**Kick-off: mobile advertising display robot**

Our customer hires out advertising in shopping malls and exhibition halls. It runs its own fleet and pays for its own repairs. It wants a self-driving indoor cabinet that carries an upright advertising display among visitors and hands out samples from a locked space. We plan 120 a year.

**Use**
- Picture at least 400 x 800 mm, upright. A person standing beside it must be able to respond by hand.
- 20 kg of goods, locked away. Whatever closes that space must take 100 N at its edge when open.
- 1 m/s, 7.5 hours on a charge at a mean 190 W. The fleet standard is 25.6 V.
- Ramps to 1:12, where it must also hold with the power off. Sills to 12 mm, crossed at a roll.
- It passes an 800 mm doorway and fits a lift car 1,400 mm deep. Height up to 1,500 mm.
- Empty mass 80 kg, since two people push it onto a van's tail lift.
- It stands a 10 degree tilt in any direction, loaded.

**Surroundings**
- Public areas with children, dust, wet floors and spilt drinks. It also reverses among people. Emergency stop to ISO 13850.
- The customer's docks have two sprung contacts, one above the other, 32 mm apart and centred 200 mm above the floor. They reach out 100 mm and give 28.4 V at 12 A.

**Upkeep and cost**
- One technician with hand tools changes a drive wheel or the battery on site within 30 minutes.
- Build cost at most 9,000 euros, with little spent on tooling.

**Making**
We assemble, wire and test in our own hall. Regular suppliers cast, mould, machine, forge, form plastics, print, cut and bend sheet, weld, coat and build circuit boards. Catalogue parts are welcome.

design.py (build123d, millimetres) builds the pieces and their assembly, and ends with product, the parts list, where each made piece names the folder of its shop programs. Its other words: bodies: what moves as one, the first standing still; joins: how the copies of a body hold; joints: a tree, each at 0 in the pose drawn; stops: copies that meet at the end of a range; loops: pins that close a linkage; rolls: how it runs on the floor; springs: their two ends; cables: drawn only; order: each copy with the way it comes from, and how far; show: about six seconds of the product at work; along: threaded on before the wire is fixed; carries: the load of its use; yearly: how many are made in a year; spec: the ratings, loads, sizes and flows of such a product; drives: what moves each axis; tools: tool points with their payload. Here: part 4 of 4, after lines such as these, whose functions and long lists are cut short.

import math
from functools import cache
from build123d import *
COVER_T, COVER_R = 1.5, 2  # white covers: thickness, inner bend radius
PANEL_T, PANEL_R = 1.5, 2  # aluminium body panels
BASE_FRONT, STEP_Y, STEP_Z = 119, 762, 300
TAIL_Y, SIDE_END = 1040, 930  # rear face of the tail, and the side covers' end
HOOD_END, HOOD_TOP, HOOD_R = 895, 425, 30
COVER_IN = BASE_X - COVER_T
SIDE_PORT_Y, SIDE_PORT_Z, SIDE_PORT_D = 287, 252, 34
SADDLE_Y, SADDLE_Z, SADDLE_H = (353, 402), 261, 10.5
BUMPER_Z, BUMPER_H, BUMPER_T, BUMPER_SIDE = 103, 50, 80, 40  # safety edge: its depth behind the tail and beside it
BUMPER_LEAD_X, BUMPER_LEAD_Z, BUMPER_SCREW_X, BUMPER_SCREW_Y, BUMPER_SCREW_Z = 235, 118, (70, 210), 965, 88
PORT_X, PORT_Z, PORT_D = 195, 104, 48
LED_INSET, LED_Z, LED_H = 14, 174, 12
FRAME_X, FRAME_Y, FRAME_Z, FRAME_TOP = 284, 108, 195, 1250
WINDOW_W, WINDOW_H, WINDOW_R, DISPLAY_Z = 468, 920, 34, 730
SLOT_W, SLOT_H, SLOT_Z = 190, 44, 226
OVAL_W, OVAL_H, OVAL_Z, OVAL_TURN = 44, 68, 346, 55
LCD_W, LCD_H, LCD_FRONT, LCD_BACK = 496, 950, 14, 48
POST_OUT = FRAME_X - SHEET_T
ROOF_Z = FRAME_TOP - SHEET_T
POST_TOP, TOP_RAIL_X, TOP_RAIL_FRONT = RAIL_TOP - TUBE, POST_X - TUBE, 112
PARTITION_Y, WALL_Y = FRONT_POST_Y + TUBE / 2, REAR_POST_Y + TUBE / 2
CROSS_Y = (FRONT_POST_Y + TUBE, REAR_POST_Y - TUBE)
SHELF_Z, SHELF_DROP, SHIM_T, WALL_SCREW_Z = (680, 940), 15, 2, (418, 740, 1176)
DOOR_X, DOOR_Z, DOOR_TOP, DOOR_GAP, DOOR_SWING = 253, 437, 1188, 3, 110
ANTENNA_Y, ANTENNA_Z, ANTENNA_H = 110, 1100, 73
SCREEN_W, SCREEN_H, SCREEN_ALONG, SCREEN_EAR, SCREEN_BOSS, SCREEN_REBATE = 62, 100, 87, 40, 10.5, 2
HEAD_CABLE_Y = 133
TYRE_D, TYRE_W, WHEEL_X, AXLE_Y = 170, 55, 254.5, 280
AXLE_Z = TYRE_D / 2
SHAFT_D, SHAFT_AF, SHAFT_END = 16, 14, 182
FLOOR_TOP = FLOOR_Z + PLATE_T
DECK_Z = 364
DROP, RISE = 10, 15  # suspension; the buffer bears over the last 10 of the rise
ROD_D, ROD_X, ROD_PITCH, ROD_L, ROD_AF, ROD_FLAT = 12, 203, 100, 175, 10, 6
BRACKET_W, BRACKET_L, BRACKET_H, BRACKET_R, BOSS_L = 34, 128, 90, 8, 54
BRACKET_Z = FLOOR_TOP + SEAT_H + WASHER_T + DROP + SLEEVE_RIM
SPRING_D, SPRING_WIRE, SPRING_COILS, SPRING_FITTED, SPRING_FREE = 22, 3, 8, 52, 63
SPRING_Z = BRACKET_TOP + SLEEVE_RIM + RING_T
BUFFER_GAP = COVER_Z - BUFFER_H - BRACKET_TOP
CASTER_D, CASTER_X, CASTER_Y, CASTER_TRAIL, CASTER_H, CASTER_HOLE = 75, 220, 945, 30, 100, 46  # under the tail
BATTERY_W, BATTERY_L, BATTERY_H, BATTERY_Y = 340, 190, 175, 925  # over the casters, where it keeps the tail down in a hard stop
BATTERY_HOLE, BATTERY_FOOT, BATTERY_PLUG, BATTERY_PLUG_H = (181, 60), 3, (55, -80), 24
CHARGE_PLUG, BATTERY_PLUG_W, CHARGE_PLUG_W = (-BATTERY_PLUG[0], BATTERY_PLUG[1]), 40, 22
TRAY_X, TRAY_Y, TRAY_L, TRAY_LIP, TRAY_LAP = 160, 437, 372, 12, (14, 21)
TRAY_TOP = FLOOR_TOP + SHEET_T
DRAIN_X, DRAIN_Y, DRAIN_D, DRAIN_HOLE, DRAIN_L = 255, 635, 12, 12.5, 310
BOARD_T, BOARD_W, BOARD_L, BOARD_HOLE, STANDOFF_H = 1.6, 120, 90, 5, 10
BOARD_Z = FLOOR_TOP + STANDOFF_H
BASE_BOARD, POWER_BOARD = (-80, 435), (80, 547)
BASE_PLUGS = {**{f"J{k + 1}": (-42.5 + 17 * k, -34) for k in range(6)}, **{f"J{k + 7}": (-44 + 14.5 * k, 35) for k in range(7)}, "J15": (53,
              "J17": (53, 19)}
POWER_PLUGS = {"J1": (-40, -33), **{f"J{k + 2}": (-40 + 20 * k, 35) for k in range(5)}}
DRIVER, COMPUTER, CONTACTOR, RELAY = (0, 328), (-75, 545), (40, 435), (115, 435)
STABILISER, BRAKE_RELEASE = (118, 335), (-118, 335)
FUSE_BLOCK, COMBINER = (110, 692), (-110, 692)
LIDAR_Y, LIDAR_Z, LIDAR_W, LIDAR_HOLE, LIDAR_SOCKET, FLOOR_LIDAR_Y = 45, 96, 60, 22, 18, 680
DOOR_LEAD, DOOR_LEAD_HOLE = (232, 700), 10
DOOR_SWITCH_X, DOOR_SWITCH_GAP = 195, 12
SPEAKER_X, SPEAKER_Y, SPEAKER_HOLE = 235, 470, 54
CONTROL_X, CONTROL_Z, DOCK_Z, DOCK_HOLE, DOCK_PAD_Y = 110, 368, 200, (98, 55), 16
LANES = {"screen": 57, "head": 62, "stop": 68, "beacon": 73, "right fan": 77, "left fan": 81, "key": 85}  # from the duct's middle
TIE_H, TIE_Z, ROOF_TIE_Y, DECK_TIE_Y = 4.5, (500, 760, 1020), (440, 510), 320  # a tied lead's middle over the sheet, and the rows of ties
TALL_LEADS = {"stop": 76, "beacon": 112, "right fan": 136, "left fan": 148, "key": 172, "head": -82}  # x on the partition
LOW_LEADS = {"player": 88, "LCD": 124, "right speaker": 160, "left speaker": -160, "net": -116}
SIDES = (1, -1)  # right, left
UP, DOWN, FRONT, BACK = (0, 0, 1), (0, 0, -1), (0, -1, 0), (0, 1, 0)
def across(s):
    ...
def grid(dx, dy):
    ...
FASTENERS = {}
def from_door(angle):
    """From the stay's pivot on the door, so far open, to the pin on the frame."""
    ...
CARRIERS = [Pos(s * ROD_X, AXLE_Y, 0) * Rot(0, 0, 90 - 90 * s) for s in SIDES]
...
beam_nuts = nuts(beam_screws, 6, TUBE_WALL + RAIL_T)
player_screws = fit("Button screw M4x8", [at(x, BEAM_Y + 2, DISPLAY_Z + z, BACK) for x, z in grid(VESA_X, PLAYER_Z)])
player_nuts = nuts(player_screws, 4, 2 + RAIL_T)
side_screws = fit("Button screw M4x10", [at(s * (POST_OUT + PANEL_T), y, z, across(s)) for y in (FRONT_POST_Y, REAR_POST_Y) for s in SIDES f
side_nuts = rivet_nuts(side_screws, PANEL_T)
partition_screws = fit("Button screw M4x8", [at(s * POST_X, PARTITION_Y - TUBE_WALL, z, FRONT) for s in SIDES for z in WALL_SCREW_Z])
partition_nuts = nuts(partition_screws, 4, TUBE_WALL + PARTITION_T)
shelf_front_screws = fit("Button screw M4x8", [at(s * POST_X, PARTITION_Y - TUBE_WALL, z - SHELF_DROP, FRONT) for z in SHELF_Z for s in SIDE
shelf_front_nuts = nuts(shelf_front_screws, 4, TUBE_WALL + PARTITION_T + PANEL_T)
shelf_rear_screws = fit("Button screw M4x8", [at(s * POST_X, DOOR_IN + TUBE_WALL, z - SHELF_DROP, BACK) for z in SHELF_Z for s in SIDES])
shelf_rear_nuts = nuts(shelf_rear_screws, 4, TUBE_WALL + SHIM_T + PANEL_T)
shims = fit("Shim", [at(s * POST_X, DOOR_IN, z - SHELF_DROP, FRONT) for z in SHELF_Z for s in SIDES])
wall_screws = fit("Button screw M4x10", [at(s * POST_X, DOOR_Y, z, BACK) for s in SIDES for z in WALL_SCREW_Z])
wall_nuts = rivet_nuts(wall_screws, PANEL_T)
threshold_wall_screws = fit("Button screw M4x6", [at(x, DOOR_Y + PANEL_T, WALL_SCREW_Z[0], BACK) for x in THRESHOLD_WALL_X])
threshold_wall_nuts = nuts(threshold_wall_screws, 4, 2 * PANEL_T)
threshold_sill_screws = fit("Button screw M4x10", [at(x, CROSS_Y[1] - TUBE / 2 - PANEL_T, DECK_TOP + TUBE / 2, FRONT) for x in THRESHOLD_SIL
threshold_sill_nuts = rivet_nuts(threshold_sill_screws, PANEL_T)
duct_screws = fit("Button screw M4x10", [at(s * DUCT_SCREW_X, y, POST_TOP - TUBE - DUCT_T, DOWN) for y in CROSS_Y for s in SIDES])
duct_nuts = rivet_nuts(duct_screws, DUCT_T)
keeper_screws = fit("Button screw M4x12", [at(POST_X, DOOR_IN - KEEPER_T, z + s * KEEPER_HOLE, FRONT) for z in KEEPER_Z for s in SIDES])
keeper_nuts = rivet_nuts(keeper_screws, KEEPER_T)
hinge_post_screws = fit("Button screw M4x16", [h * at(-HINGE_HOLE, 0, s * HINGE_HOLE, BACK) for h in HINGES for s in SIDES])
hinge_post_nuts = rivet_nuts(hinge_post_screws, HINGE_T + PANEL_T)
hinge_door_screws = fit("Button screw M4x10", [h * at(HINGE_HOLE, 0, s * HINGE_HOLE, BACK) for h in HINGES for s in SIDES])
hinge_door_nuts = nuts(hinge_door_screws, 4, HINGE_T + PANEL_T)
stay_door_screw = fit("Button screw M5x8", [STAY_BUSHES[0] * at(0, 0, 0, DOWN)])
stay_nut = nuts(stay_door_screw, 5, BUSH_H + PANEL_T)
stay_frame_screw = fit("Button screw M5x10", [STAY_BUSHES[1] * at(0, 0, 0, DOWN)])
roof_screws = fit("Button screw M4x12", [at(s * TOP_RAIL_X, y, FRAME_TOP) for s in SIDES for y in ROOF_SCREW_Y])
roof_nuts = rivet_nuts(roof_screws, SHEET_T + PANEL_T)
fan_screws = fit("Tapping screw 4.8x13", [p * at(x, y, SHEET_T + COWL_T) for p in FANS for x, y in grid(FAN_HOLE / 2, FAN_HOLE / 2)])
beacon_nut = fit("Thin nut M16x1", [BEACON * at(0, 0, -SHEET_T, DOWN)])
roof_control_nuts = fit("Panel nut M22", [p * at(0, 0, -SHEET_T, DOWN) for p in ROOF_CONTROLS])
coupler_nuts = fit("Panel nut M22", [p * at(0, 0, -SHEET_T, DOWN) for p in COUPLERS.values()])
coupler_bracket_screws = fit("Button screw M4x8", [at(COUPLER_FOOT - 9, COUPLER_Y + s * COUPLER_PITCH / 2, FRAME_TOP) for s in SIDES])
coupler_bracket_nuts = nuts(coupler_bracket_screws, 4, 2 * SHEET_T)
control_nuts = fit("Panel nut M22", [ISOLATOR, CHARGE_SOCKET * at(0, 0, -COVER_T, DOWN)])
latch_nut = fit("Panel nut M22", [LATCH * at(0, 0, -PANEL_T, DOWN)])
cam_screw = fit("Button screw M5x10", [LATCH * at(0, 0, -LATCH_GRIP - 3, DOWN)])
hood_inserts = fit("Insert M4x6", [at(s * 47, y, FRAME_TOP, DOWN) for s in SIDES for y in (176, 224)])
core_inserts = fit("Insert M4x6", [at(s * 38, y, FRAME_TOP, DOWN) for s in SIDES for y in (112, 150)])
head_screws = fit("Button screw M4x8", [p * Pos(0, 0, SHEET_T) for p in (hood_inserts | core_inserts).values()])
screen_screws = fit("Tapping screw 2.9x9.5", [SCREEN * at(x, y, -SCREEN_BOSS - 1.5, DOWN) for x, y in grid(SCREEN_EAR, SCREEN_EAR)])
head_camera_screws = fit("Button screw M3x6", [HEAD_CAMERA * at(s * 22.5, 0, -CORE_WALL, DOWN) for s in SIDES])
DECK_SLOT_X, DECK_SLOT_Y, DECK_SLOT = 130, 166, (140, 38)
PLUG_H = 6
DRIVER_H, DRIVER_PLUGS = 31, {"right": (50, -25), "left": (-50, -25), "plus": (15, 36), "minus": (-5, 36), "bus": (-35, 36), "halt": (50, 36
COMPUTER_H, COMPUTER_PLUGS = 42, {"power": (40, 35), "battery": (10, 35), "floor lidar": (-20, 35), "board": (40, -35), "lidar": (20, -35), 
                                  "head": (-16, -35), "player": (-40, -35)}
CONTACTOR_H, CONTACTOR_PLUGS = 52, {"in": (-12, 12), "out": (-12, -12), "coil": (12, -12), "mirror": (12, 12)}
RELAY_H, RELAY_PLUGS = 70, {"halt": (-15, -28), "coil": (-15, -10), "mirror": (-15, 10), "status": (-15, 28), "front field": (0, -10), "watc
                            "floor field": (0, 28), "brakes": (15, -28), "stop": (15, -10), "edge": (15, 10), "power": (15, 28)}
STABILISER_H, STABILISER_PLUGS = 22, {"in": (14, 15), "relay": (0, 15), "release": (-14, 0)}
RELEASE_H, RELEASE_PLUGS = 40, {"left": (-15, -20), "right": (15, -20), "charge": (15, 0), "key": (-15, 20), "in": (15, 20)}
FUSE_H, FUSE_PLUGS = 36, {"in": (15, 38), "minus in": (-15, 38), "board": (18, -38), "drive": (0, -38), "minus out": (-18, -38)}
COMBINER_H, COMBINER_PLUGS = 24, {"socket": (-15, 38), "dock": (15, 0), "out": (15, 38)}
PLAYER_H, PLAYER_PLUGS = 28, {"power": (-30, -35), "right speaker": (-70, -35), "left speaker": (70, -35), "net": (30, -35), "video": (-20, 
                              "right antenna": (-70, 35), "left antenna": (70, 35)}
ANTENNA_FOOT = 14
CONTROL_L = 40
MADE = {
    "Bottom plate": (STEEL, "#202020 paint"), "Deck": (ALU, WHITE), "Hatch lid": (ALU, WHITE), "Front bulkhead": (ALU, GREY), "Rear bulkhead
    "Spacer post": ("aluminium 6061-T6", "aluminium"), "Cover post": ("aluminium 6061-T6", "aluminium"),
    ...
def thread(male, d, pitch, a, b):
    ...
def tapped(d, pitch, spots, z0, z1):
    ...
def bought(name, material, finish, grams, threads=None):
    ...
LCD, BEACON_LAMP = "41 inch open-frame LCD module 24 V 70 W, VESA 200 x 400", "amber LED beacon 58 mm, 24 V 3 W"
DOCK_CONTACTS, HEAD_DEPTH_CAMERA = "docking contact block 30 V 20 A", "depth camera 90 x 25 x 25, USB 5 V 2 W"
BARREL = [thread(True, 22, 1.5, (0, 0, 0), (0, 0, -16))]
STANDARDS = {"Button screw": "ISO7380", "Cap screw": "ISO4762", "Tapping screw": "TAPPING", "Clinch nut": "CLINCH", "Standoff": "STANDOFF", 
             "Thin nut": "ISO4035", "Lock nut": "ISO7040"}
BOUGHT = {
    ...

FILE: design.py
    "Beacon base": bought(BEACON_LAMP, "ABS", "black plastic", 45, [thread(True, 16, 1, (0, 0, 0), (0, 0, -16))]),
    "Beacon lens": bought(BEACON_LAMP, "PC", "#ffc028 plastic", 20),
    "Antenna": bought("self-adhesive on-metal blade antenna, Wi-Fi and 4G", "ABS", "white plastic", 12),
    "Fan": bought("fan 80 x 25, 24 V 2 W", "PBT-GF30", "black plastic", 80), "Speaker": bought("loudspeaker 8 ohm 5 W", "steel", "black plastic", 110),
    "Stop button": bought("latching emergency stop button 22 mm, two break contacts, 24 V 3 A", "PA6", "red plastic", 50, BARREL),
    "Reset button": bought("push button 22 mm, one make contact, 24 V 3 A", "PA6", "blue plastic", 30, BARREL),
    "Brake key": bought("spring-return key switch 22 mm, 24 V 3 A", "zinc", "nickel", 60, BARREL),
    "Roof coupler": bought("keyed 16-way panel socket 22 mm with plug, 30 V 3 A", "PA6", "black plastic", 40, BARREL),
    "USB coupler": bought("USB panel coupler 22 mm with plug", "PA6", "black plastic", 25, BARREL),
    "Isolator": bought("rotary battery isolator switch M22 with 20 across flats, 48 V 50 A", "PA6", "red plastic", 110, [thread(True, 22, 1.5, (0, 0, -COVER_T), (0, 0, 9))]),
    "Charge socket": bought("keyed charge socket 22 mm, 30 V 15 A", "zinc", "nickel", 45, BARREL),
    "Dock block": bought(DOCK_CONTACTS, "PA6", "black plastic", 140, tapped(5, 0.8, grid(DOCK_HOLE[0] / 2, DOCK_HOLE[1] / 2), 0, 11)),
    "Dock pad": bought(DOCK_CONTACTS, "brass", "brass", 32),
    "Panel nut M22": bought("panel nut M22 x 1.5", "brass", "nickel", 9, tapped(22, 1.5, [(0, 0)], 0, 5)),

    **{name: {"bought": f"{STANDARDS[kind]} {size}"} for name in FASTENERS for kind, _, size in [name.rpartition(" ")] if kind in STANDARDS},
}
for name in ("Button screw M3x6", "Button screw M4x10", "Button screw M4x16"):
    BOUGHT[name]["finish"] = "stainless steel"


# ================================================================ bodies and joints
def each(name, count):
    return [f"{name}-{k + 1}" for k in range(count)]


def share(copies, k, parts=2):
    """The k-th of so many equal runs of these copies."""
    items = list(copies.items() if isinstance(copies, dict) else copies)
    return type(copies)(items[k * len(items) // parts:(k + 1) * len(items) // parts])


def of_side(k, *names, twice=()):
    """The copies on the right (0) or left (1) of pieces that come once or twice a side."""
    return [f"{name}-{k + 1}" for name in names] + [f"{name}-{2 * k + i}" for name in twice for i in (1, 2)]


def hub_fixed(k):
    return of_side(k, "Hub shaft", "Hub stator", "Hub encoder", "Hub brake", twice=["Hub bearing inner ring"])


def hub_turning(k):
    return of_side(k, "Hub shell", "Hub cap", "Hub magnets", "Hub brake disc", "Hub cover", "Hub seal", "Tyre", twice=["Hub bearing outer ring"])


def sleeves(k):
    """Of one bracket: lower and upper on the first rod, then on the second."""
    return share(each("Sleeve", len(SLEEVES)), k)


def pressed(copies, host):
    return [[copy, host, "press"] for copy in copies]


def point(place, x=0, y=0, z=0):
    return tuple(round(v, 3) for v in (place * Pos(x, y, z)).position)


def hinge(name, on, moves, where, axis, **more):
    return {"name": name, "type": "hinge", "on": on, "moves": moves, "at": where, "axis": axis, **more}


HANDS = list(enumerate(("right", "left")))
bodies = {"chassis": [], "door": ["Door-1", "Latch housing-1", *latch_nut, *each("Hinge door leaf", 2), *hinge_door_screws, *hinge_door_nuts,
                                  "Door stiffener-1", "Door magnet-1", "Stay bush-1", *stay_door_screw, *stay_nut],
          "cam": ["Latch knob-1", "Latch cam-1", *cam_screw], "stay": ["Door stay-1"]}
joints = [hinge("door", "chassis", "door", point(HINGES[0]), UP, range=[0, DOOR_SWING], after={"latch": 90}, holds_by=["Hinge post leaf-1", "Hinge door leaf-1"]),
          hinge("latch", "door", "cam", point(LATCH), BACK, range=[0, 90], holds_by=["Latch housing-1", "Latch knob-1"]),
          hinge("stay", "door", "stay", point(STAY), UP)]
loops = [{"between": ["stay", "chassis"], "type": "slot", "at": point(STAY, from_door(0).length), "axis": UP, "along": [round(v, 5) for v in from_door(0).normalized()]}]
stops = [{"joint": "door", "at": 0, "between": ["Door-1", "Door pad-1"]}, {"joint": "door", "at": DOOR_SWING, "between": ["Door stay-1", "Stay bush-2"]}]
springs = []
for k, hand in HANDS:
    bodies[f"{hand} carrier"] = of_side(k, "Motor bracket", "Shaft cap", twice=["Spring ring"]) + sleeves(k) + hub_fixed(k) + list(share(shaft_screws, k))
    bodies[f"{hand} wheel"] = hub_turning(k)
    bodies |= {f"{hand} fork": of_side(k, "Caster fork"), f"{hand} caster wheel": of_side(k, "Caster wheel"), f"{hand} roller": of_side(k, "Anti-tip roller")}
    joints += [{"name": f"{hand} suspension", "type": "slide", "on": "chassis", "moves": f"{hand} carrier", "at": point(CARRIERS[k], z=BRACKET_Z + BRACKET_H / 2),
                "axis": UP, "range": [-DROP, RISE]},
               hinge(f"{hand} drive", f"{hand} carrier", f"{hand} wheel", point(WHEELS[k]), (1, 0, 0)),
               hinge(f"{hand} swivel", "chassis", f"{hand} fork", point(CASTERS[k], z=CASTER_H - 9), UP),
               hinge(f"{hand} caster", f"{hand} fork", f"{hand} caster wheel", point(CASTERS[k], 0, CASTER_TRAIL, CASTER_D / 2), (1, 0, 0)),
               hinge(f"{hand} anti-tip", "chassis", f"{hand} roller", point(ROLLERS[k]), (1, 0, 0))]
    stops += [{"joint": f"{hand} suspension", "at": BUFFER_GAP, "between": of_side(k, "Motor bracket", "Buffer")},
              {"joint": f"{hand} suspension", "at": -DROP, "between": [sleeves(k)[0], f"Drop washer-{2 * k + 1}"]}]
    springs += [{"copy": f"Spring-{i + 1}", "from": [f"{hand} carrier", point(RODS[i], z=SPRING_Z)], "to": ["chassis", point(RODS[i], z=SPRING_Z + SPRING_FITTED)]}
                for i in (2 * k, 2 * k + 1)]

FRONT_POSTS, REAR_POSTS = each("Front post", 2), ["Latch post-1", "Hinge post-1"]
CLINCHED = {
    "Bottom plate-1": caster_nuts | battery_nuts, "Deck-1": front_deck_nuts | rear_deck_nuts, "Front bulkhead-1": front_foot_nuts | front_cover_nuts | lip_nuts,
    "Rear bulkhead-1": rear_foot_nuts | rear_cover_nuts | hood_top_nuts, "Electronics tray-1": unit_nuts, "Tail cover-1": tail_cover_nuts | filter_nuts,
    "Tail top-1": hood_foot_nuts, "Fascia-1": fascia_nuts, "Partition-1": partition_nuts, "Door-1": hinge_door_nuts | stay_nut,
    "Rear wall-1": threshold_wall_nuts, "Coupler bracket-1": coupler_bracket_nuts,
    **{f"Shelf-{k + 1}": share(shelf_front_nuts, k) | share(shelf_rear_nuts, k) for k in (0, 1)},
    **{f"Display rail-{k + 1}": share(beam_nuts, k) | share(player_nuts, k) for k in (0, 1)},
    "Head hood-1": hood_inserts, "Head base-1": core_inserts,  # knurled inserts that are melted in, not pressed cold
}
RIVETED = {
    **{f"Front post-{k + 1}": share(side_nuts, k, 4) for k in (0, 1)}, "Latch post-1": share(side_nuts, 2, 4) | share(wall_nuts, 0) | keeper_nuts,
    "Hinge post-1": share(side_nuts, 3, 4) | share(wall_nuts, 1) | hinge_post_nuts, "Door sill-1": threshold_sill_nuts,
    **{f"Header-{k + 1}": share(duct_nuts, k) for k in (0, 1)},
    **{f"Top rail-{k + 1}": share(roof_nuts, k) for k in (0, 1)}, **{f"Beam stub-{k + 1}": share(frame_nuts, k, 4) for k in range(4)},
}
joins = [
    *(join for host, copies in CLINCHED.items() for join in pressed(copies, host)), *pressed(standoffs, "Electronics tray-1"), *pressed(lid_posts, "Deck-1"),
    *(join for k in (0, 1) for join in pressed(sleeves(k), f"Motor bracket-{k + 1}")),
    *([f"Tube plug-{k + 1}", f"Top rail-{k + 1}", "press"] for k in (0, 1)),
    *([copy, host, "crimp"] for host, copies in RIVETED.items() for copy in copies),  # upset from inside by a riveting tool
    # MIG welds of the upright frame, made in a fixture
    *([post, rail, "weld"] for posts, rails in ((FRONT_POSTS, ("Sill-1", "Header-1")), (REAR_POSTS, ("Door sill-1", "Header-2"))) for post in posts for rail in rails),
    *([rail, header, "weld"] for rail in each("Top rail", 2) for header in each("Header", 2)),
    *([stub, other, "weld"] for i, stub in enumerate(each("Beam stub", 4)) for other in (FRONT_POSTS[i // 2], f"Display beam-{i % 2 + 1}")),
    ["Stay boss-1", "Header-2", "weld"],
    # TIG welds, ground flush
    ["Hood end-1", "Rear hood-1", "weld"], ["Tail top-1", "Tail cover-1", "weld"], *([cap, "Front frame-1", "weld"] for cap in each("Frame cap", 2)),
    # stitch, spot and stud welds on the inside
    *([f"Guard wall-{k}", f"Wheel guard-{k}", "weld"] for k in (1, 2)), ["Door stiffener-1", "Door-1", "weld"],
    *(["Front frame-1", copy, "weld"] for copy in (*each("Glass ledge", 2), *clip_studs)),
    # self-adhesive backs, acrylic tape and sealant
    *([copy, "Front frame-1", "glue"] for copy in ("Glass gasket-1", "Diffuser-1", "Slot bezel-1", *each("Oval bezel", 3))), ["Cover glass-1", "Glass gasket-1", "glue"],
    *([copy, "Fascia-1", "glue"] for copy in ("Lidar band-1", *each("Front cup", 2))), ["LED tape-1", "LED carrier-1", "glue"],
    *([f"{piece}-{k + 1}", f"{hand.capitalize()} {panel}-1", "glue"] for k, hand in HANDS for piece, panel in (("Side cup", "cover"), ("Antenna", "side"))),
    *(join for k in (1, 2) for join in ([f"Setting block-{k}", f"Glass ledge-{k}", "glue"], [f"Door pad-{k}", f"Keeper-{k + 1}", "glue"])),
    *([pad, clip, "glue"] for pad, clip in zip(each("Clip pad", len(CLIPS)), each("Glass clip", len(CLIPS)))), ["LCD seal-1", "LCD pan-1", "glue"],
    ["Hatch gasket-1", "Hatch lid-1", "glue"], *([drain, "Deck-1", "glue"] for drain in each("Floor drain", 2)),
    ["Door switch-1", "Rear wall-1", "glue"], ["Door magnet-1", "Door-1", "glue"],
    *([copy, host, "glue"] for host, copies in ties.items() for copy in copies),
]


# ================================================================ order of assembly
def put(copies, way=None, travel=0):
    return {"put": [copies] if isinstance(copies, str) else list(copies), **({"from": way, "travel": travel} if way else {})}


def axis_of(place, z=1):
    return tuple(round(v * z, 4) + 0.0 for v in Plane(place).z_dir)


def driven(fasteners, travel=40, z=1):
    """Each fastener goes in along its own axis."""
    ways = {}
    for copy, place in fasteners.items():
        ways.setdefault(axis_of(place, z), []).append(copy)
    return [put(copies, way, travel) for way, copies in ways.items()]


def aside(name, steps, way, travel):
    """Built on the bench, then put in as one."""
    return [{"group": name, "steps": steps}, put("@" + name, way, travel)]


def clinched(host):
    return [put(host), *driven(CLINCHED[host], 8)]


def with_nuts(host, way, travel):
    return aside(host.lower()[:-2] + " " + host[-1] + " with nuts", clinched(host), way, travel)


def suspension(k, hand):
    """The bracket is its own gauge: it goes down on the loose rods and draws the slotted seat to its pitch. Only then are the foot screws
    driven, against a spanner on the rods' flats; springs and cover follow."""
    s, pair = SIDES[k], lambda name: of_side(k, twice=[name])
    cover = [put(of_side(k, "Spring cover")), put(of_side(k, "Buffer"), DOWN, 30), put(of_side(k, "Cover post"), UP, 20)]
    bracket = [put(of_side(k, "Motor bracket")), put(sleeves(k)[::2], DOWN, 25), put(sleeves(k)[1::2], UP, 25)]
    roller = [put(of_side(k, "Roller bracket")), *aside(f"{hand} roller on its axle", [put(of_side(k, "Anti-tip roller")), put(of_side(k, "Roller axle"), across(s), 30)],
                                                        DOWN, 30),
              *driven(share(axle_screws, k), 45), *driven(share(axle_nuts, k), 15)]
    return [put(pair("Rod seat"), UP, 20), put(pair("Guide rod"), UP, 20), put(pair("Drop washer"), UP, ROD_L), *aside(f"{hand} bracket", bracket, UP, ROD_L),
            *driven(share(rod_foot_screws, k)), put(pair("Spring ring"), UP, 70), put(pair("Spring"), UP, 70),
            *aside(f"{hand} spring cover", cover, UP, 60), *driven(share(rod_top_screws, k)),
            put(hub_fixed(k) + hub_turning(k), across(s), 120), put(of_side(k, "Shaft cap"), DOWN, 40), *driven(share(shaft_screws, k)),
            put(of_side(k, "Caster plate", "Caster fork", "Caster wheel"), DOWN, 60), *driven(share(caster_screws, k), 20),
            *aside(f"{hand} anti-tip roller", roller, DOWN, 30), *driven(share(roller_screws, k)),
            *aside(f"{hand} wheel guard", [put(of_side(k, "Wheel guard")), put(of_side(k, "Guard wall"), across(-s), 20)], UP, 200), *driven(share(guard_screws, k))]


def sonar_steps(k, kind, ports, lock_nuts):
    inward = axis_of(ports[k], -1)
    steps = [put(f"{kind} cup-{k + 1}"), put(f"{kind} sonar-{k + 1}", axis_of(ports[k]), 40), *driven(share(lock_nuts, k))]
    return aside(f"{kind.lower()} port {k + 1}", steps, inward, 30)


def oval_steps(k):
    inward = axis_of(OVALS[k], -1)
    return aside(f"corner sensor {k + 1}", [put(f"Oval bezel-{k + 1}"), put(f"Corner sensor-{k + 1}", inward, 20), *driven(share(oval_screws, k, len(OVALS)))], inward, 30)


def clip_steps(k):
    steps = [put(f"Glass clip-{k + 1}"), put(f"Clip pad-{k + 1}", FRONT, 10)]
    return aside(f"glass clip {k + 1}", steps, axis_of(CLIPS[k] * CLIP_HOLES[0]), 15)


def side_cover(k, hand):
    steps = [put(f"{hand.capitalize()} cover-1"), *sonar_steps(k, "Side", SIDE_PORTS, side_sonar_nuts), put(of_side(k, twice=["Cable saddle"]), across(-SIDES[k]), 20),
             *driven(share(saddle_screws, k))]
    return aside(f"{hand} cover", steps, across(SIDES[k]), 60)


electronics = [*clinched("Electronics tray-1"), *driven(standoffs, 15, -1),
               put(["Motor driver-1", "Computer-1", "Contactor-1", "Safety relay-1", "Stabiliser-1", "Brake release-1"], UP, 30), *driven(unit_screws),
               put(["Power board-1", "Base board-1"], UP, 80), *driven(board_screws)]
upright = [put("Sill-1"), put(FRONT_POSTS, FRONT, 30), put("Header-1", BACK, 30), put(each("Top rail", 2), UP, 30), put("Header-2", DOWN, 30), put(REAR_POSTS, BACK, 30),
           put("Door sill-1", FRONT, 30),
           put(each("Beam stub", 4), FRONT, 30), put(each("Display beam", 2), FRONT, 30), put("Stay boss-1", DOWN, 20),
           *driven({copy: place for copies in RIVETED.values() for copy, place in copies.items()}, 15), put(each("Tube plug", 2), FRONT, 20)]
display = [put(["LCD pan-1", "LCD cushion-1", "LCD panel-1"]), *with_nuts("Display rail-1", BACK, 30), *with_nuts("Display rail-2", BACK, 30), *driven(vesa_screws),
           put("Media player-1", BACK, 30), *driven(player_screws), put("LCD seal-1", FRONT, 20)]
frame = [put("Front frame-1"), put(each("Frame cap", 2), UP, 30), put(each("Glass ledge", 2), BACK, 30), put(each("Setting block", 2), BACK, 30), *driven(clip_studs, 15),
         put("Glass gasket-1", BACK, 130), put("Cover glass-1", BACK, 130), *(step for k in range(len(CLIPS)) for step in clip_steps(k)), *driven(clip_nuts, 15),
         put("Diffuser-1", DOWN, 30), *aside("slot camera", [put("Slot bezel-1"), put("Slot camera-1", BACK, 30), *driven(slot_screws)], BACK, 130),
         *(step for k in range(len(OVALS)) for step in oval_steps(k))]
door = [*clinched("Door-1"), put("Door stiffener-1", FRONT, 30), put("Door magnet-1", FRONT, 30), put(["Latch housing-1", "Latch knob-1"], BACK, 50), *driven(latch_nut),
        put("Latch cam-1", FRONT, 20), *driven(cam_screw), *(put(of_side(k, "Hinge post leaf", "Hinge door leaf"), BACK, 30) for k in (0, 1)), *driven(hinge_door_screws)]
tail = [*clinched("Tail cover-1"), *with_nuts("Tail top-1", UP, 30), put(["Dock block-1", *each("Dock pad", 2)], BACK, 30), *driven(dock_screws),
        put(each("Air filter", 2), BACK, 20), *driven(filter_screws), put("Safety edge-1", BACK, 120), *driven(edge_screws)]
deck = [*clinched("Deck-1"), *driven(lid_posts, 15, -1), put([*each("Deck grommet", 2), "Door lead grommet-1"], UP, 15), *driven(ties["Deck-1"], 15)]
rear_wall = [*clinched("Rear wall-1"), put("Door switch-1", FRONT, 20), put("Threshold-1", UP, 70), *driven(threshold_wall_screws)]
couplers = [*clinched("Coupler bracket-1"), put("Roof coupler-1", across(1), 50), put(each("USB coupler", 2), across(-1), 50), *driven(coupler_nuts, 50)]
hood = [put("Rear hood-1"), put("Hood end-1", BACK, 30), put("Isolator-1", FRONT, 40), put("Charge socket-1", BACK, 50), *driven(control_nuts)]
head_core = [*clinched("Head base-1"), put(["Head camera-1", "Head camera glass-1"], axis_of(HEAD_CAMERA), 40), *driven(head_camera_screws, 15)]
head_hood = [*clinched("Head hood-1"), put("Head screen-1", axis_of(SCREEN, -1), 40), *driven(screen_screws, 15)]
roof = [put("Roof-1"), put(each("Fan", 2), DOWN, 30), put(each("Fan cowl", 2), UP, 30), *driven(fan_screws), put(["Beacon base-1", "Beacon lens-1"], UP, 30),
        put(["Stop button-1", "Reset button-1", "Brake key-1"], UP, 50), *driven(beacon_nut | roof_control_nuts, 50), *driven(ties["Roof-1"], 15),
        *aside("couplers", couplers, DOWN, 50), *driven(coupler_bracket_screws),
        *aside("head core", head_core, UP, 60), *aside("head hood", head_hood, UP, 120), *driven(head_screws)]
# The leads are laid and plugged as each group goes on. The front frame closes the display bay, and the covers close the base, last of all.
# The sills are bedded in sealant on the deck. The roof is plugged in before it is lowered; later its plugs are reached by taking the duct down.
order = [
    *clinched("Bottom plate-1"), *suspension(*HANDS[0]), *suspension(*HANDS[1]),
    put([*each("Speaker", 2), "Fuse block-1", "Charge combiner-1"], UP, 150), *driven(speaker_screws | fuse_screws),
    *aside("lidar", [put("Lidar bracket-1"), put("Lidar-1", UP, 20), *driven(lidar_screws)], UP, 50), *driven(lidar_foot_screws),
    *aside("floor lidar", [put("Lidar bracket-2"), put("Lidar-2", DOWN, 40), *driven(floor_lidar_screws)], UP, 80), *driven(floor_lidar_foot_screws),
    put("Lidar skid-1", DOWN, 40), *driven(skid_screws),
    put(each("Spacer post", 4), UP, 200), *driven(spacer_foot_screws),
    *with_nuts("Front bulkhead-1", UP, 200), *driven(front_foot_screws), *with_nuts("Rear bulkhead-1", UP, 250), *driven(rear_foot_screws),
    *aside("deck", deck, UP, 120), *driven(front_deck_screws | rear_deck_screws | deck_screws, 20), put(each("Floor drain", 2), UP, DRAIN_L + 10),
    *aside("electronics", electronics, UP, 320), *driven(tray_screws),
    put("Light shelf-1", FRONT, 140), *driven(lip_screws), *aside("LED strip", [put("LED carrier-1"), put("LED tape-1", FRONT, 110)], UP, 50), *driven(led_screws),
    *aside("fascia", [*clinched("Fascia-1"), put("Lidar band-1", UP, 30), *sonar_steps(0, "Front", FRONT_PORTS, front_sonar_nuts),
                      *sonar_steps(1, "Front", FRONT_PORTS, front_sonar_nuts)], FRONT, 140), *driven(fascia_screws),
    *aside("upright frame", upright, UP, 100), *driven(spacer_top_screws, 50),
    *with_nuts("Partition-1", across(1), 600), *driven(partition_screws), *with_nuts("Shelf-1", across(1), 600), *with_nuts("Shelf-2", across(1), 600),
    put(shims, UP, 30), *driven(shelf_front_screws | shelf_rear_screws), *driven(ties["Partition-1"], 40),
    {"put": ["Roof duct-1"], "path": [(0, 0, -30), (450, 0, 0)]}, *driven(duct_screws),
    *aside("display", display, FRONT, 120), *driven(beam_screws),
    put(["Keeper-2", "Keeper-3"], across(1), 50), *driven(share(keeper_screws, 1, 3) | share(keeper_screws, 2, 3)), put(each("Door pad", 2), BACK, 40),
    {"group": "rear wall", "steps": rear_wall}, {"put": ["@rear wall"], "path": [(0, 0, 23), (0, 45, 0), (0, 0, 40), (0, 60, 0)]},
    *driven(wall_screws | threshold_sill_screws),
    *aside("door", door, BACK, 60), *driven(hinge_post_screws), put("Keeper-1", across(1), 50), *driven(share(keeper_screws, 0, 3)),
    *({"put": copies, "path": [(0, 0, -20), (0, -80, 0), (450, 0, 0)]} for copies in (["Door stay-1"], each("Stay bush", 2), [*stay_door_screw, *stay_frame_screw])),
    {"group": "hatch lid", "steps": [put("Hatch lid-1"), put("Hatch gasket-1", DOWN, 20)]}, {"put": ["@hatch lid"], "path": [(0, 0, 20), (500, 0, 0)]}, *driven(lid_screws),
    *(step for k, hand in HANDS for step in (put(f"{hand.capitalize()} side-1", across(SIDES[k]), 60), put(f"Antenna-{k + 1}", across(SIDES[k]), 20))),
    *driven(side_screws),
    *aside("roof", roof, UP, 60), *driven(roof_screws),
    *aside("front frame", frame, FRONT, 200), *driven(frame_screws),
    put(["Battery-1", "Battery plug-1", "Charge plug-1"], UP, 340), *driven(battery_screws),
    *aside("tail", tail, BACK, 240), *driven(tail_screws), *aside("rear hood", hood, UP, 140), *driven(hood_top_screws | hood_foot_screws),
    *side_cover(*HANDS[0]), *side_cover(*HANDS[1]), *driven(front_cover_screws | rear_cover_screws | tail_cover_screws),
]


# ================================================================ wiring
def cable(d, colour, *points):
    """A lead through these corners, each bent round. Looms are drawn as single leads, and without their slack."""
    points = [Vector(p) for p in points]
    legs = [b - a for a, b in zip(points, points[1:])]
    through = [(points[0], legs[0])]
    for k, (corner, a, b) in enumerate(zip(points[1:], legs, legs[1:])):
        room = min(a.length / (2 if k else 1), b.length / (2 if k < len(legs) - 2 else 1)) - 0.5
        reach = min(room, 4.5 * d * max(math.tan(math.radians(a.get_angle(b)) / 2), 0.5))
        through += [(corner - a.normalized() * reach, a), (corner + b.normalized() * reach, b)]
    through.append((points[-1], legs[-1]))
    return {"d": d, "finish": f"{colour} rubber", "through": [["chassis", [round(v, 1) for v in p], [round(v, 3) for v in way.normalized()]] for p, way in through]}


def socket(unit, height, plug, foot=TRAY_TOP):
    return (unit[0] + plug[0], unit[1] + plug[1], foot + height + PLUG_H)


driver = {k: socket(DRIVER, DRIVER_H, p) for k, p in DRIVER_PLUGS.items()}
computer = {k: socket(COMPUTER, COMPUTER_H, p) for k, p in COMPUTER_PLUGS.items()}
contactor = {k: socket(CONTACTOR, CONTACTOR_H, p) for k, p in CONTACTOR_PLUGS.items()}
relay = {k: socket(RELAY, RELAY_H, p) for k, p in RELAY_PLUGS.items()}
stabiliser = {k: socket(STABILISER, STABILISER_H, p) for k, p in STABILISER_PLUGS.items()}
release = {k: socket(BRAKE_RELEASE, RELEASE_H, p) for k, p in RELEASE_PLUGS.items()}
fuses = {k: socket(FUSE_BLOCK, FUSE_H, p, FLOOR_TOP) for k, p in FUSE_PLUGS.items()}
combiner = {k: socket(COMBINER, COMBINER_H, p, FLOOR_TOP) for k, p in COMBINER_PLUGS.items()}
base, power = ({k: (x + u, y + v, BOARD_Z + BOARD_T + 1) for k, (u, v) in plugs.items()} for (x, y), plugs in ((BASE_BOARD, BASE_PLUGS), (POWER_BOARD, POWER_PLUGS)))
player = {k: point(PLAYER, x, y, PLAYER_H + PLUG_H) for k, (x, y) in PLAYER_PLUGS.items()}


def down_to(end, z, dx=0):
    """Comes down on a socket from the height z."""
    return [(end[0] + dx, end[1], z), (end[0] + dx, end[1], end[2])]


def bridge(a, b, z, da=0, db=0):
    return [*down_to(a, z, da)[::-1], *down_to(b, z, db)]


def riser(lead, top, low):
    """Down the partition in its ties, and through a slot of the deck."""
    x, y = (TALL_LEADS | LOW_LEADS)[lead], PARTITION_Y - TIE_H
    return [(x, y, top), (x, y, 460), (x, DECK_SLOT_Y, 400), (x, DECK_SLOT_Y, low)]


def from_back(end, lead, low):
    """From a socket behind the display down into the base."""
    return [end, (end[0], DECK_SLOT_Y - 40, end[2]), (LOW_LEADS[lead], DECK_SLOT_Y, end[2]), *riser(lead, end[2] - 50, low)]


def to_coupler(coupler, lead, end, dy=0):
    """Out of its lane in the roof duct, into the plug (end 1) or the socket's back (end -1)."""
    x, y, z = point(COUPLERS[coupler], z=end * CONTROL_L)
    return [(math.copysign(LANES[lead], x), y + dy, z), (x, y + dy, z)]


def from_coupler(coupler, lead, dy=0):
    """From a plug along the duct, over the front header into the display bay, and down."""
    corner, plug = to_coupler(coupler, lead, 1, dy)
    return [plug, corner, (corner[0], DECK_SLOT_Y - 10, OVER_HEADER), (corner[0], DECK_SLOT_Y - 10, OVER_HEADER - 80)]


def from_lidar(k, s, reach, z):
    """Straight out of a lidar's socket for data (s = -1) or for supply and safety outputs (1), and up to the height z."""
    start, corner = (point(LIDARS[k], s * LIDAR_SOCKET, LIDAR_W / 2 + PLUG_H + y, 17) for y in (0, reach))
    return [start, corner, (*corner[:2], z)]


def from_hood(x):
    """From the back of a control in the hood to where it turns down, behind the rear bulkhead."""
    return [(x, HOOD_END - CONTROL_L, CONTROL_Z), (x, BAY_END, CONTROL_Z)]


def hub_lead(k, hand, d, colour, dy, end, arch):
    """Out of the hollow shaft, dy off its axis, and over to a socket; the arch takes up the suspension's travel."""
    s, (x, y, z), carrier = SIDES[k], end, f"{hand} carrier"
    return {"d": d, "finish": f"{colour} rubber", "through": [[carrier, [s * SHAFT_END, AXLE_Y + dy, AXLE_Z], across(-s)],
                                                              *([carrier, [s * (SHAFT_END - 22), AXLE_Y + dy, h], UP] for h in (AXLE_Z + 24, z + arch)),
                                                              ["chassis", [x, y, z + arch], DOWN], ["chassis", [x, y, z], DOWN]]}


PACK_X, PACK_Y, OVER_BATTERY = point(BATTERY * Pos(*BATTERY_PLUG, BATTERY_H), 0, -10, 11)

BAY_END = STEP_Y + 28
LCD_PLUG_Y, TAPE_X, TAPE_Z = LCD_BACK - 2, FRAME_X - LED_INSET + 0.75, LED_Z + LED_H / 2
UNDER_DECK, UNDER_ROOF, OVER_HEADER = DECK_Z - TIE_H, ROOF_Z - TIE_H, POST_TOP + 13
# Rails
#   25.6 V, 40 A: battery, with its own fuse > plug > isolator > fuse block, whose minus bar is the return of all rails; 6 mm2.
#   25.6 V, 30 A fuse: fuse block > contactor > motor driver > both hub motors (8 A rated, 15 A peak each), whose Hall sensors and encoders share their leads.
#   25.6 V, 10 A fuse: fuse block > power board J1, 1.5 mm2; fused from there to the base board (J2, 1 A), LCD (J5, 3 A; it takes 18 to 32 V) and stabiliser (J6, 1.2 A).
#   24 V, 2 A, steady from a flat to a charging battery: stabiliser > safety relay (2 W), and through it the contactor's coil (3 W), both brakes (14 W)
#   and both lidars (6 W); stabiliser > the brake release's charger (2 W). 1.1 A in all.
#   12 V, 5 A: power board J3 > computer, which feeds both depth cameras by USB; 2.5 A in all. 12 V, 3 A: J4 > media player, head screen and speakers.
#   The input, the 24 V leads and the 12 V leads have three kinds of plug, which don't fit each other's sockets.
#   5 V, 0.5 A: base board > range sensors, with their RS485 bus (J1 to J6; the high corner sensor loops from the one below it).
#   It pulses a mean of 24 V to fans (J7, J8), beacon (J9) and LED tape (J10), and reads the safety relay (J15) and the door switch (J16).
#   Commands: computer > base board J12; base board J11 > motor driver, which limits braking to 7 N m a wheel, reversing to 0.3 m/s and the tail's swing to 0.2.
#   Charging, 28.4 V 12 A: socket and dock > an ideal diode each > the battery's own charge port, with its 15 A fuse. Neither inlet can be fed by the other
#   or by the battery. Every load lies behind the isolator: switched off, the robot is dead even on the dock or cord, and the battery still charges.
#   The battery reports its state to the computer, which holds the drives still while it charges or the door is open. The floor lidar finds the dock.
#   Stop: both contacts of the button, the tail's safety edge, both outputs of each lidar and the base board's watchdog (J17) > safety relay. Its instant
#   contact makes the driver brake, at 1.5 m/s2 laden; a second later its delayed contacts drop the contactor and the brakes' supply. The computers stay on.
#   The lidars watch their fields by themselves, and the driver's speed outputs choose them: up to 0.85 m ahead, 0.15 m beside a flank that swings out or
#   behind the reversing tail. The watchdog opens when the computer's heartbeat has been missing for 0.1 s.
#   After a field, the relay closes again once that has been clear for 2 s; after all else only on the reset button. The contactor's mirror contact must show it open.
#   Brakes: safety relay > brake release > each coil, by a lead of its own. Without power the springs hold each wheel with 8 N m.
#   24 V, 1 A fuse, standby: while the brake key is held over, the brake release feeds the coils alone from its own cells (12 Wh, 45 minutes), so that staff can
#   push the robot with the battery flat or out, a fuse blown or the isolator off. A diode keeps this rail from the relay, and the key's second contact trips it.
# The roof's leads end in three plugs inside the roof duct. Leads to the roof, the front frame, the covers and the hood have a plug at their device and 200 of slack.
cables = [
    cable(6, "red", (PACK_X + 13, PACK_Y, OVER_BATTERY), (PACK_X + 13, BAY_END, OVER_BATTERY), *from_hood(CONTROL_X - 8)[::-1]),
    cable(6, "red", *from_hood(CONTROL_X + 8), (CONTROL_X + 8, BAY_END, OVER_BATTERY), *down_to(fuses["in"], OVER_BATTERY)),
    cable(6, "black", (PACK_X, PACK_Y, OVER_BATTERY), (PACK_X, BAY_END - 10, OVER_BATTERY), *down_to(fuses["minus in"], OVER_BATTERY)),
    cable(3, "grey", (PACK_X - 13, PACK_Y, OVER_BATTERY), (PACK_X - 13, 640, OVER_BATTERY), *down_to(computer["battery"], OVER_BATTERY)),
    cable(6, "red", *bridge(fuses["drive"], contactor["in"], 170)),
    cable(6, "red", *bridge(contactor["out"], driver["plus"], 160)),
    cable(6, "black", *bridge(fuses["minus out"], driver["minus"], 182)),
    cable(6, "red", *bridge(fuses["board"], power["J1"], 150)),
    *(hub_lead(k, hand, 6, "black", -1.3, driver[hand], 12) for k, hand in HANDS),
    # charging
    cable(6, "black", *from_hood(-CONTROL_X), (-CONTROL_X, BAY_END, OVER_BATTERY), *down_to(combiner["socket"], OVER_BATTERY)),
    cable(6, "black", point(DOCK, 0, -10, -7), (0, TAIL_Y - 7, OVER_BATTERY), (0, BAY_END, OVER_BATTERY), *down_to(combiner["dock"], OVER_BATTERY)),
    cable(6, "black", *down_to(combiner["out"], OVER_BATTERY)[::-1], (CHARGE_PLUG[0], BAY_END, OVER_BATTERY), (CHARGE_PLUG[0], PACK_Y, OVER_BATTERY)),
    # the roof, as far as its sockets
    *(cable(3, "yellow", point(control, -s * 10, 0, -28), point(STOP_BUTTON, s * 10, 0, -28)) for s, control in zip(SIDES, (RESET_BUTTON, BRAKE_KEY))),
    cable(5, "yellow", point(STOP_BUTTON, 0, -10, -20), (0, 585, FRAME_TOP - 20), *((-LANES["stop"], y, UNDER_ROOF) for y in (540, 415)), *to_coupler("roof", "stop", -1, 6)),
    *(cable(d, "grey", *start, (-LANES[lead], *start[-1][1:]), *to_coupler("roof", lead, -1, dy)) for lead, d, dy, start in (
        ("beacon", 3, -7, [point(BEACON, 0, y, -14) for y in (-8, -57)]), ("right fan", 2.5, -3.5, [point(FANS[0], -40, -34, -12)]),
        ("left fan", 2.5, 0, [point(FANS[1], 40, 28, -12)]))),
    *(cable(4, "black", *start, (x, HEAD_CABLE_Y, z), (x, HEAD_CABLE_Y, OVER_HEADER - 4), (LANES[lead], PARTITION_Y, OVER_HEADER - 4), *to_coupler(lead, lead, -1))
      for lead, x, z, start in (("head", 6, 1277, [point(HEAD_CAMERA, z=z) for z in (0, -70)]),
                                ("screen", -6, 1293, [point(SCREEN, -6, 30, z) for z in (-SCREEN_BOSS - 1.5, -36)]))),
    # from the roof's plugs
    cable(5, "yellow", *from_coupler("roof", "stop", -7), *riser("stop", 1060, 236), *down_to(relay["stop"], 236)),
    cable(3, "grey", *from_coupler("roof", "beacon", -2.5), *riser("beacon", 1060, 328), *down_to(base["J9"], 328)),
    cable(2.5, "grey", *from_coupler("roof", "right fan", 1), *riser("right fan", 1060, 320), *down_to(base["J7"], 320)),
    cable(2.5, "grey", *from_coupler("roof", "left fan", 4), *riser("left fan", 1060, 312), *down_to(base["J8"], 312)),
    cable(3, "yellow", *from_coupler("roof", "key", 7.5), *riser("key", 1060, 300), *down_to(release["key"], 300)),
    cable(4, "black", *from_coupler("head", "head"), *riser("head", 1060, 250), *down_to(computer["head"], 250)),
    cable(4, "black", *from_coupler("screen", "screen"), (player["screen"][0], DECK_SLOT_Y - 40, player["screen"][2]), player["screen"]),
    # the brakes
    cable(3, "yellow", *bridge(relay["brakes"], release["in"], 190)),
    cable(3, "red", *bridge(stabiliser["release"], release["charge"], 135)),
    *(hub_lead(k, hand, 2.5, "yellow", 3.1, release[hand], 45) for k, hand in HANDS),
    # the stop circuit
    cable(3, "yellow", point(BUMPER_LEAD, z=-8), (BUMPER_LEAD_X, 860, BUMPER_LEAD_Z), (178, BAY_END, 200), (178, 560, 200), *down_to(relay["edge"], 200)),
    cable(3, "yellow", *bridge(relay["halt"], driver["halt"], 170)),
    cable(4, "yellow", *from_lidar(0, 1, 80, 212), *down_to(relay["front field"], 212)),
    cable(4, "yellow", *from_lidar(1, 1, 32, 215), *down_to(relay["floor field"], 215)),
    cable(3, "yellow", *bridge(base["J17"], relay["watchdog"], 204)),
    cable(3, "yellow", *bridge(relay["coil"], contactor["coil"], 170)),
    cable(3, "yellow", *bridge(relay["mirror"], contactor["mirror"], 170)),
    cable(3, "grey", *bridge(relay["status"], base["J15"], 196)),
    cable(3, "red", *down_to(power["J6"], 125)[::-1], *((TRAY_X - 12, y, 125) for y in (490, 390)), *down_to(stabiliser["in"], 125)),
    cable(3, "red", *down_to(stabiliser["relay"], 178)[::-1], (TRAY_X - 5, 430, 178), *down_to(relay["power"], 178)),
    cable(3, "grey", point(DOOR_SWITCH, 15, 0, 3.5), (*DOOR_LEAD, DOOR_Z - DOOR_SWITCH_GAP), (*DOOR_LEAD, 338), (DOOR_LEAD[0], 600, 338), *down_to(base["J16"], 338)),
    # supplies and data
    cable(3, "red", *bridge(power["J2"], base["J13"], 140)),
    cable(4, "orange", *bridge(power["J3"], computer["power"], 205)),
    cable(4, "orange", *from_back(player["power"], "player", 275), *down_to(power["J4"], 275)),
    cable(4, "red", *from_back((45, LCD_PLUG_Y, DISPLAY_Z - 130), "LCD", 285), *down_to(power["J5"], 285)),
    cable(3, "grey", *bridge(computer["board"], base["J12"], 150)),
    cable(3, "grey", *bridge(base["J11"], driver["bus"], 135)),
    cable(4, "blue", *from_back(player["net"], "net", 275), *down_to(computer["player"], 275)),
    cable(4, "black", *from_lidar(0, -1, 80, 212), *down_to(computer["lidar"], 212)),
    cable(4, "black", *from_lidar(1, -1, 32, 150), *down_to(computer["floor lidar"], 150)),
    cable(4, "black", point(CAMERA_SLOT, -60, 0, -42.5), (-60, 200, SLOT_Z), *down_to(computer["slot"], SLOT_Z)),
    cable(5, "black", player["video"], (player["video"][0], 115, player["video"][2]), (player["video"][0], 115, DISPLAY_Z + 120),
          (player["video"][0], LCD_PLUG_Y, DISPLAY_Z + 120)),
    cable(2, "grey", (TAPE_X + 0.3, FRAME_Y - 4, TAPE_Z), (TAPE_X + 0.3, 113, TAPE_Z), (TAPE_X + 0.3, 113, 242), (160, 100, 242), (140, 150, 242), *down_to(base["J10"], 242)),
    cable(3, "grey", point(OVALS[2], 0, -OVAL_H / 2 - 8, 24.3), point(OVALS[1], 0, OVAL_H / 2 + 8, 24.3)),
]
for (k, hand), s, (side_plug, corner_plug, front_plug) in zip(HANDS, SIDES, (("J6", "J5", "J4"), ("J1", "J2", "J3"))):
    corner, aerial, saddle_x = point(OVALS[k], 0, -OVAL_H / 2 - 8, 24.3), player[f"{hand} antenna"], s * (COVER_IN - SADDLE_H)
    cables += [
        cable(3, "grey", point(SIDE_PORTS[k], z=-SONAR_DEPTH - 20), (s * 238, SIDE_PORT_Y, SIDE_PORT_Z), (s * 238, SIDE_PORT_Y + 25, SADDLE_Z),
              (saddle_x, SADDLE_Y[0] - 20, SADDLE_Z), (saddle_x, SADDLE_Y[1] + 25, SADDLE_Z), *down_to(base[side_plug], SADDLE_Z)),
        cable(3, "grey", corner, (*corner[:2], 268), (s * 170, 100, 268), (s * 150, 150, 268), *down_to(base[corner_plug], 268)),
        cable(3, "grey", point(FRONT_PORTS[k], z=-SONAR_DEPTH - 20), (s * PORT_X, 100, PORT_Z), (s * 170, 160, PORT_Z + 10), (s * 170, 160, 219),
              *down_to(base[front_plug], 219)),
        cable(2.5, "white", *from_back(player[f"{hand} speaker"], f"{hand} speaker", 340), (s * SPEAKER_X, DECK_SLOT_Y, 340), (s * SPEAKER_X, 250, UNDER_DECK),
              (s * SPEAKER_X, 400, UNDER_DECK), *down_to(point(SPEAKERS[k], z=32), 300)),
        cable(2, "black", (s * (POST_OUT + PANEL_T - ANTENNA_FOOT), ANTENNA_Y - 5, ANTENNA_Z + 36), (aerial[0], ANTENNA_Y - 5, ANTENNA_Z + 36),
              (aerial[0], ANTENNA_Y - 5, aerial[2]), aerial),
    ]

product = {
    "name": "Mobile advertising display robot",
    "yearly": 120,
    "pieces": {**{name: {"folder": name.lower().replace(" ", "_").replace("-", "_"), "material": material, "finish": finish}
                  for name, (material, finish) in MADE.items()}, **BOUGHT},
    "bodies": bodies,
    "joins": joins,
    "joints": joints,
    "loops": loops,
    "stops": stops,
    "springs": springs,
    "drives": [{"joint": f"{hand} drive", "by": of_side(k, "Hub stator", "Hub magnets"), "rated": 7, "peak": 15, "speed": 900, "brake": True} for k, hand in HANDS],
    "rolls": {"along": [0, -1, 0], "wheels": [pair for k, hand in HANDS for pair in ([f"{hand} drive", f"Tyre-{k + 1}"], [f"{hand} caster", f"Caster wheel-{k + 1}"])]},
    "tools": [{"on": "Shelf-1", "at": [0, sum(CROSS_Y) / 2, SHELF_Z[0]], "payload_kg": 20}],
    "carries": [{"on": [shelf], "newtons": 100} for shelf in each("Shelf", 2)],
    "cables": cables,
    "order": order,
    "show": [{"light": True, "seconds": 0.3},
             {"move": {"roll": 600}, "seconds": 2},
             {"move": {"right suspension": 8, "left suspension": 8}, "seconds": 0.3},
             {"move": {"right suspension": 0, "left suspension": 0, "latch": 90}, "seconds": 0.4},
             {"move": {"door": 100}, "seconds": 1},
             {"move": {"door": 0}, "seconds": 0.8},
             {"move": {"latch": 0, "right swivel": 180, "left swivel": -180}, "seconds": 0.6},
             {"move": {"roll": 200}, "seconds": 1.2}],
    "spec": {"grams": 80000, "size": [2 * (COVER_IN + BUMPER_SIDE), None, 1363], "volts": 25.6, "watts": 190, "run_hours": 7.5,
             "loads": [{"joint": "door", "newtons": 100}]},
}
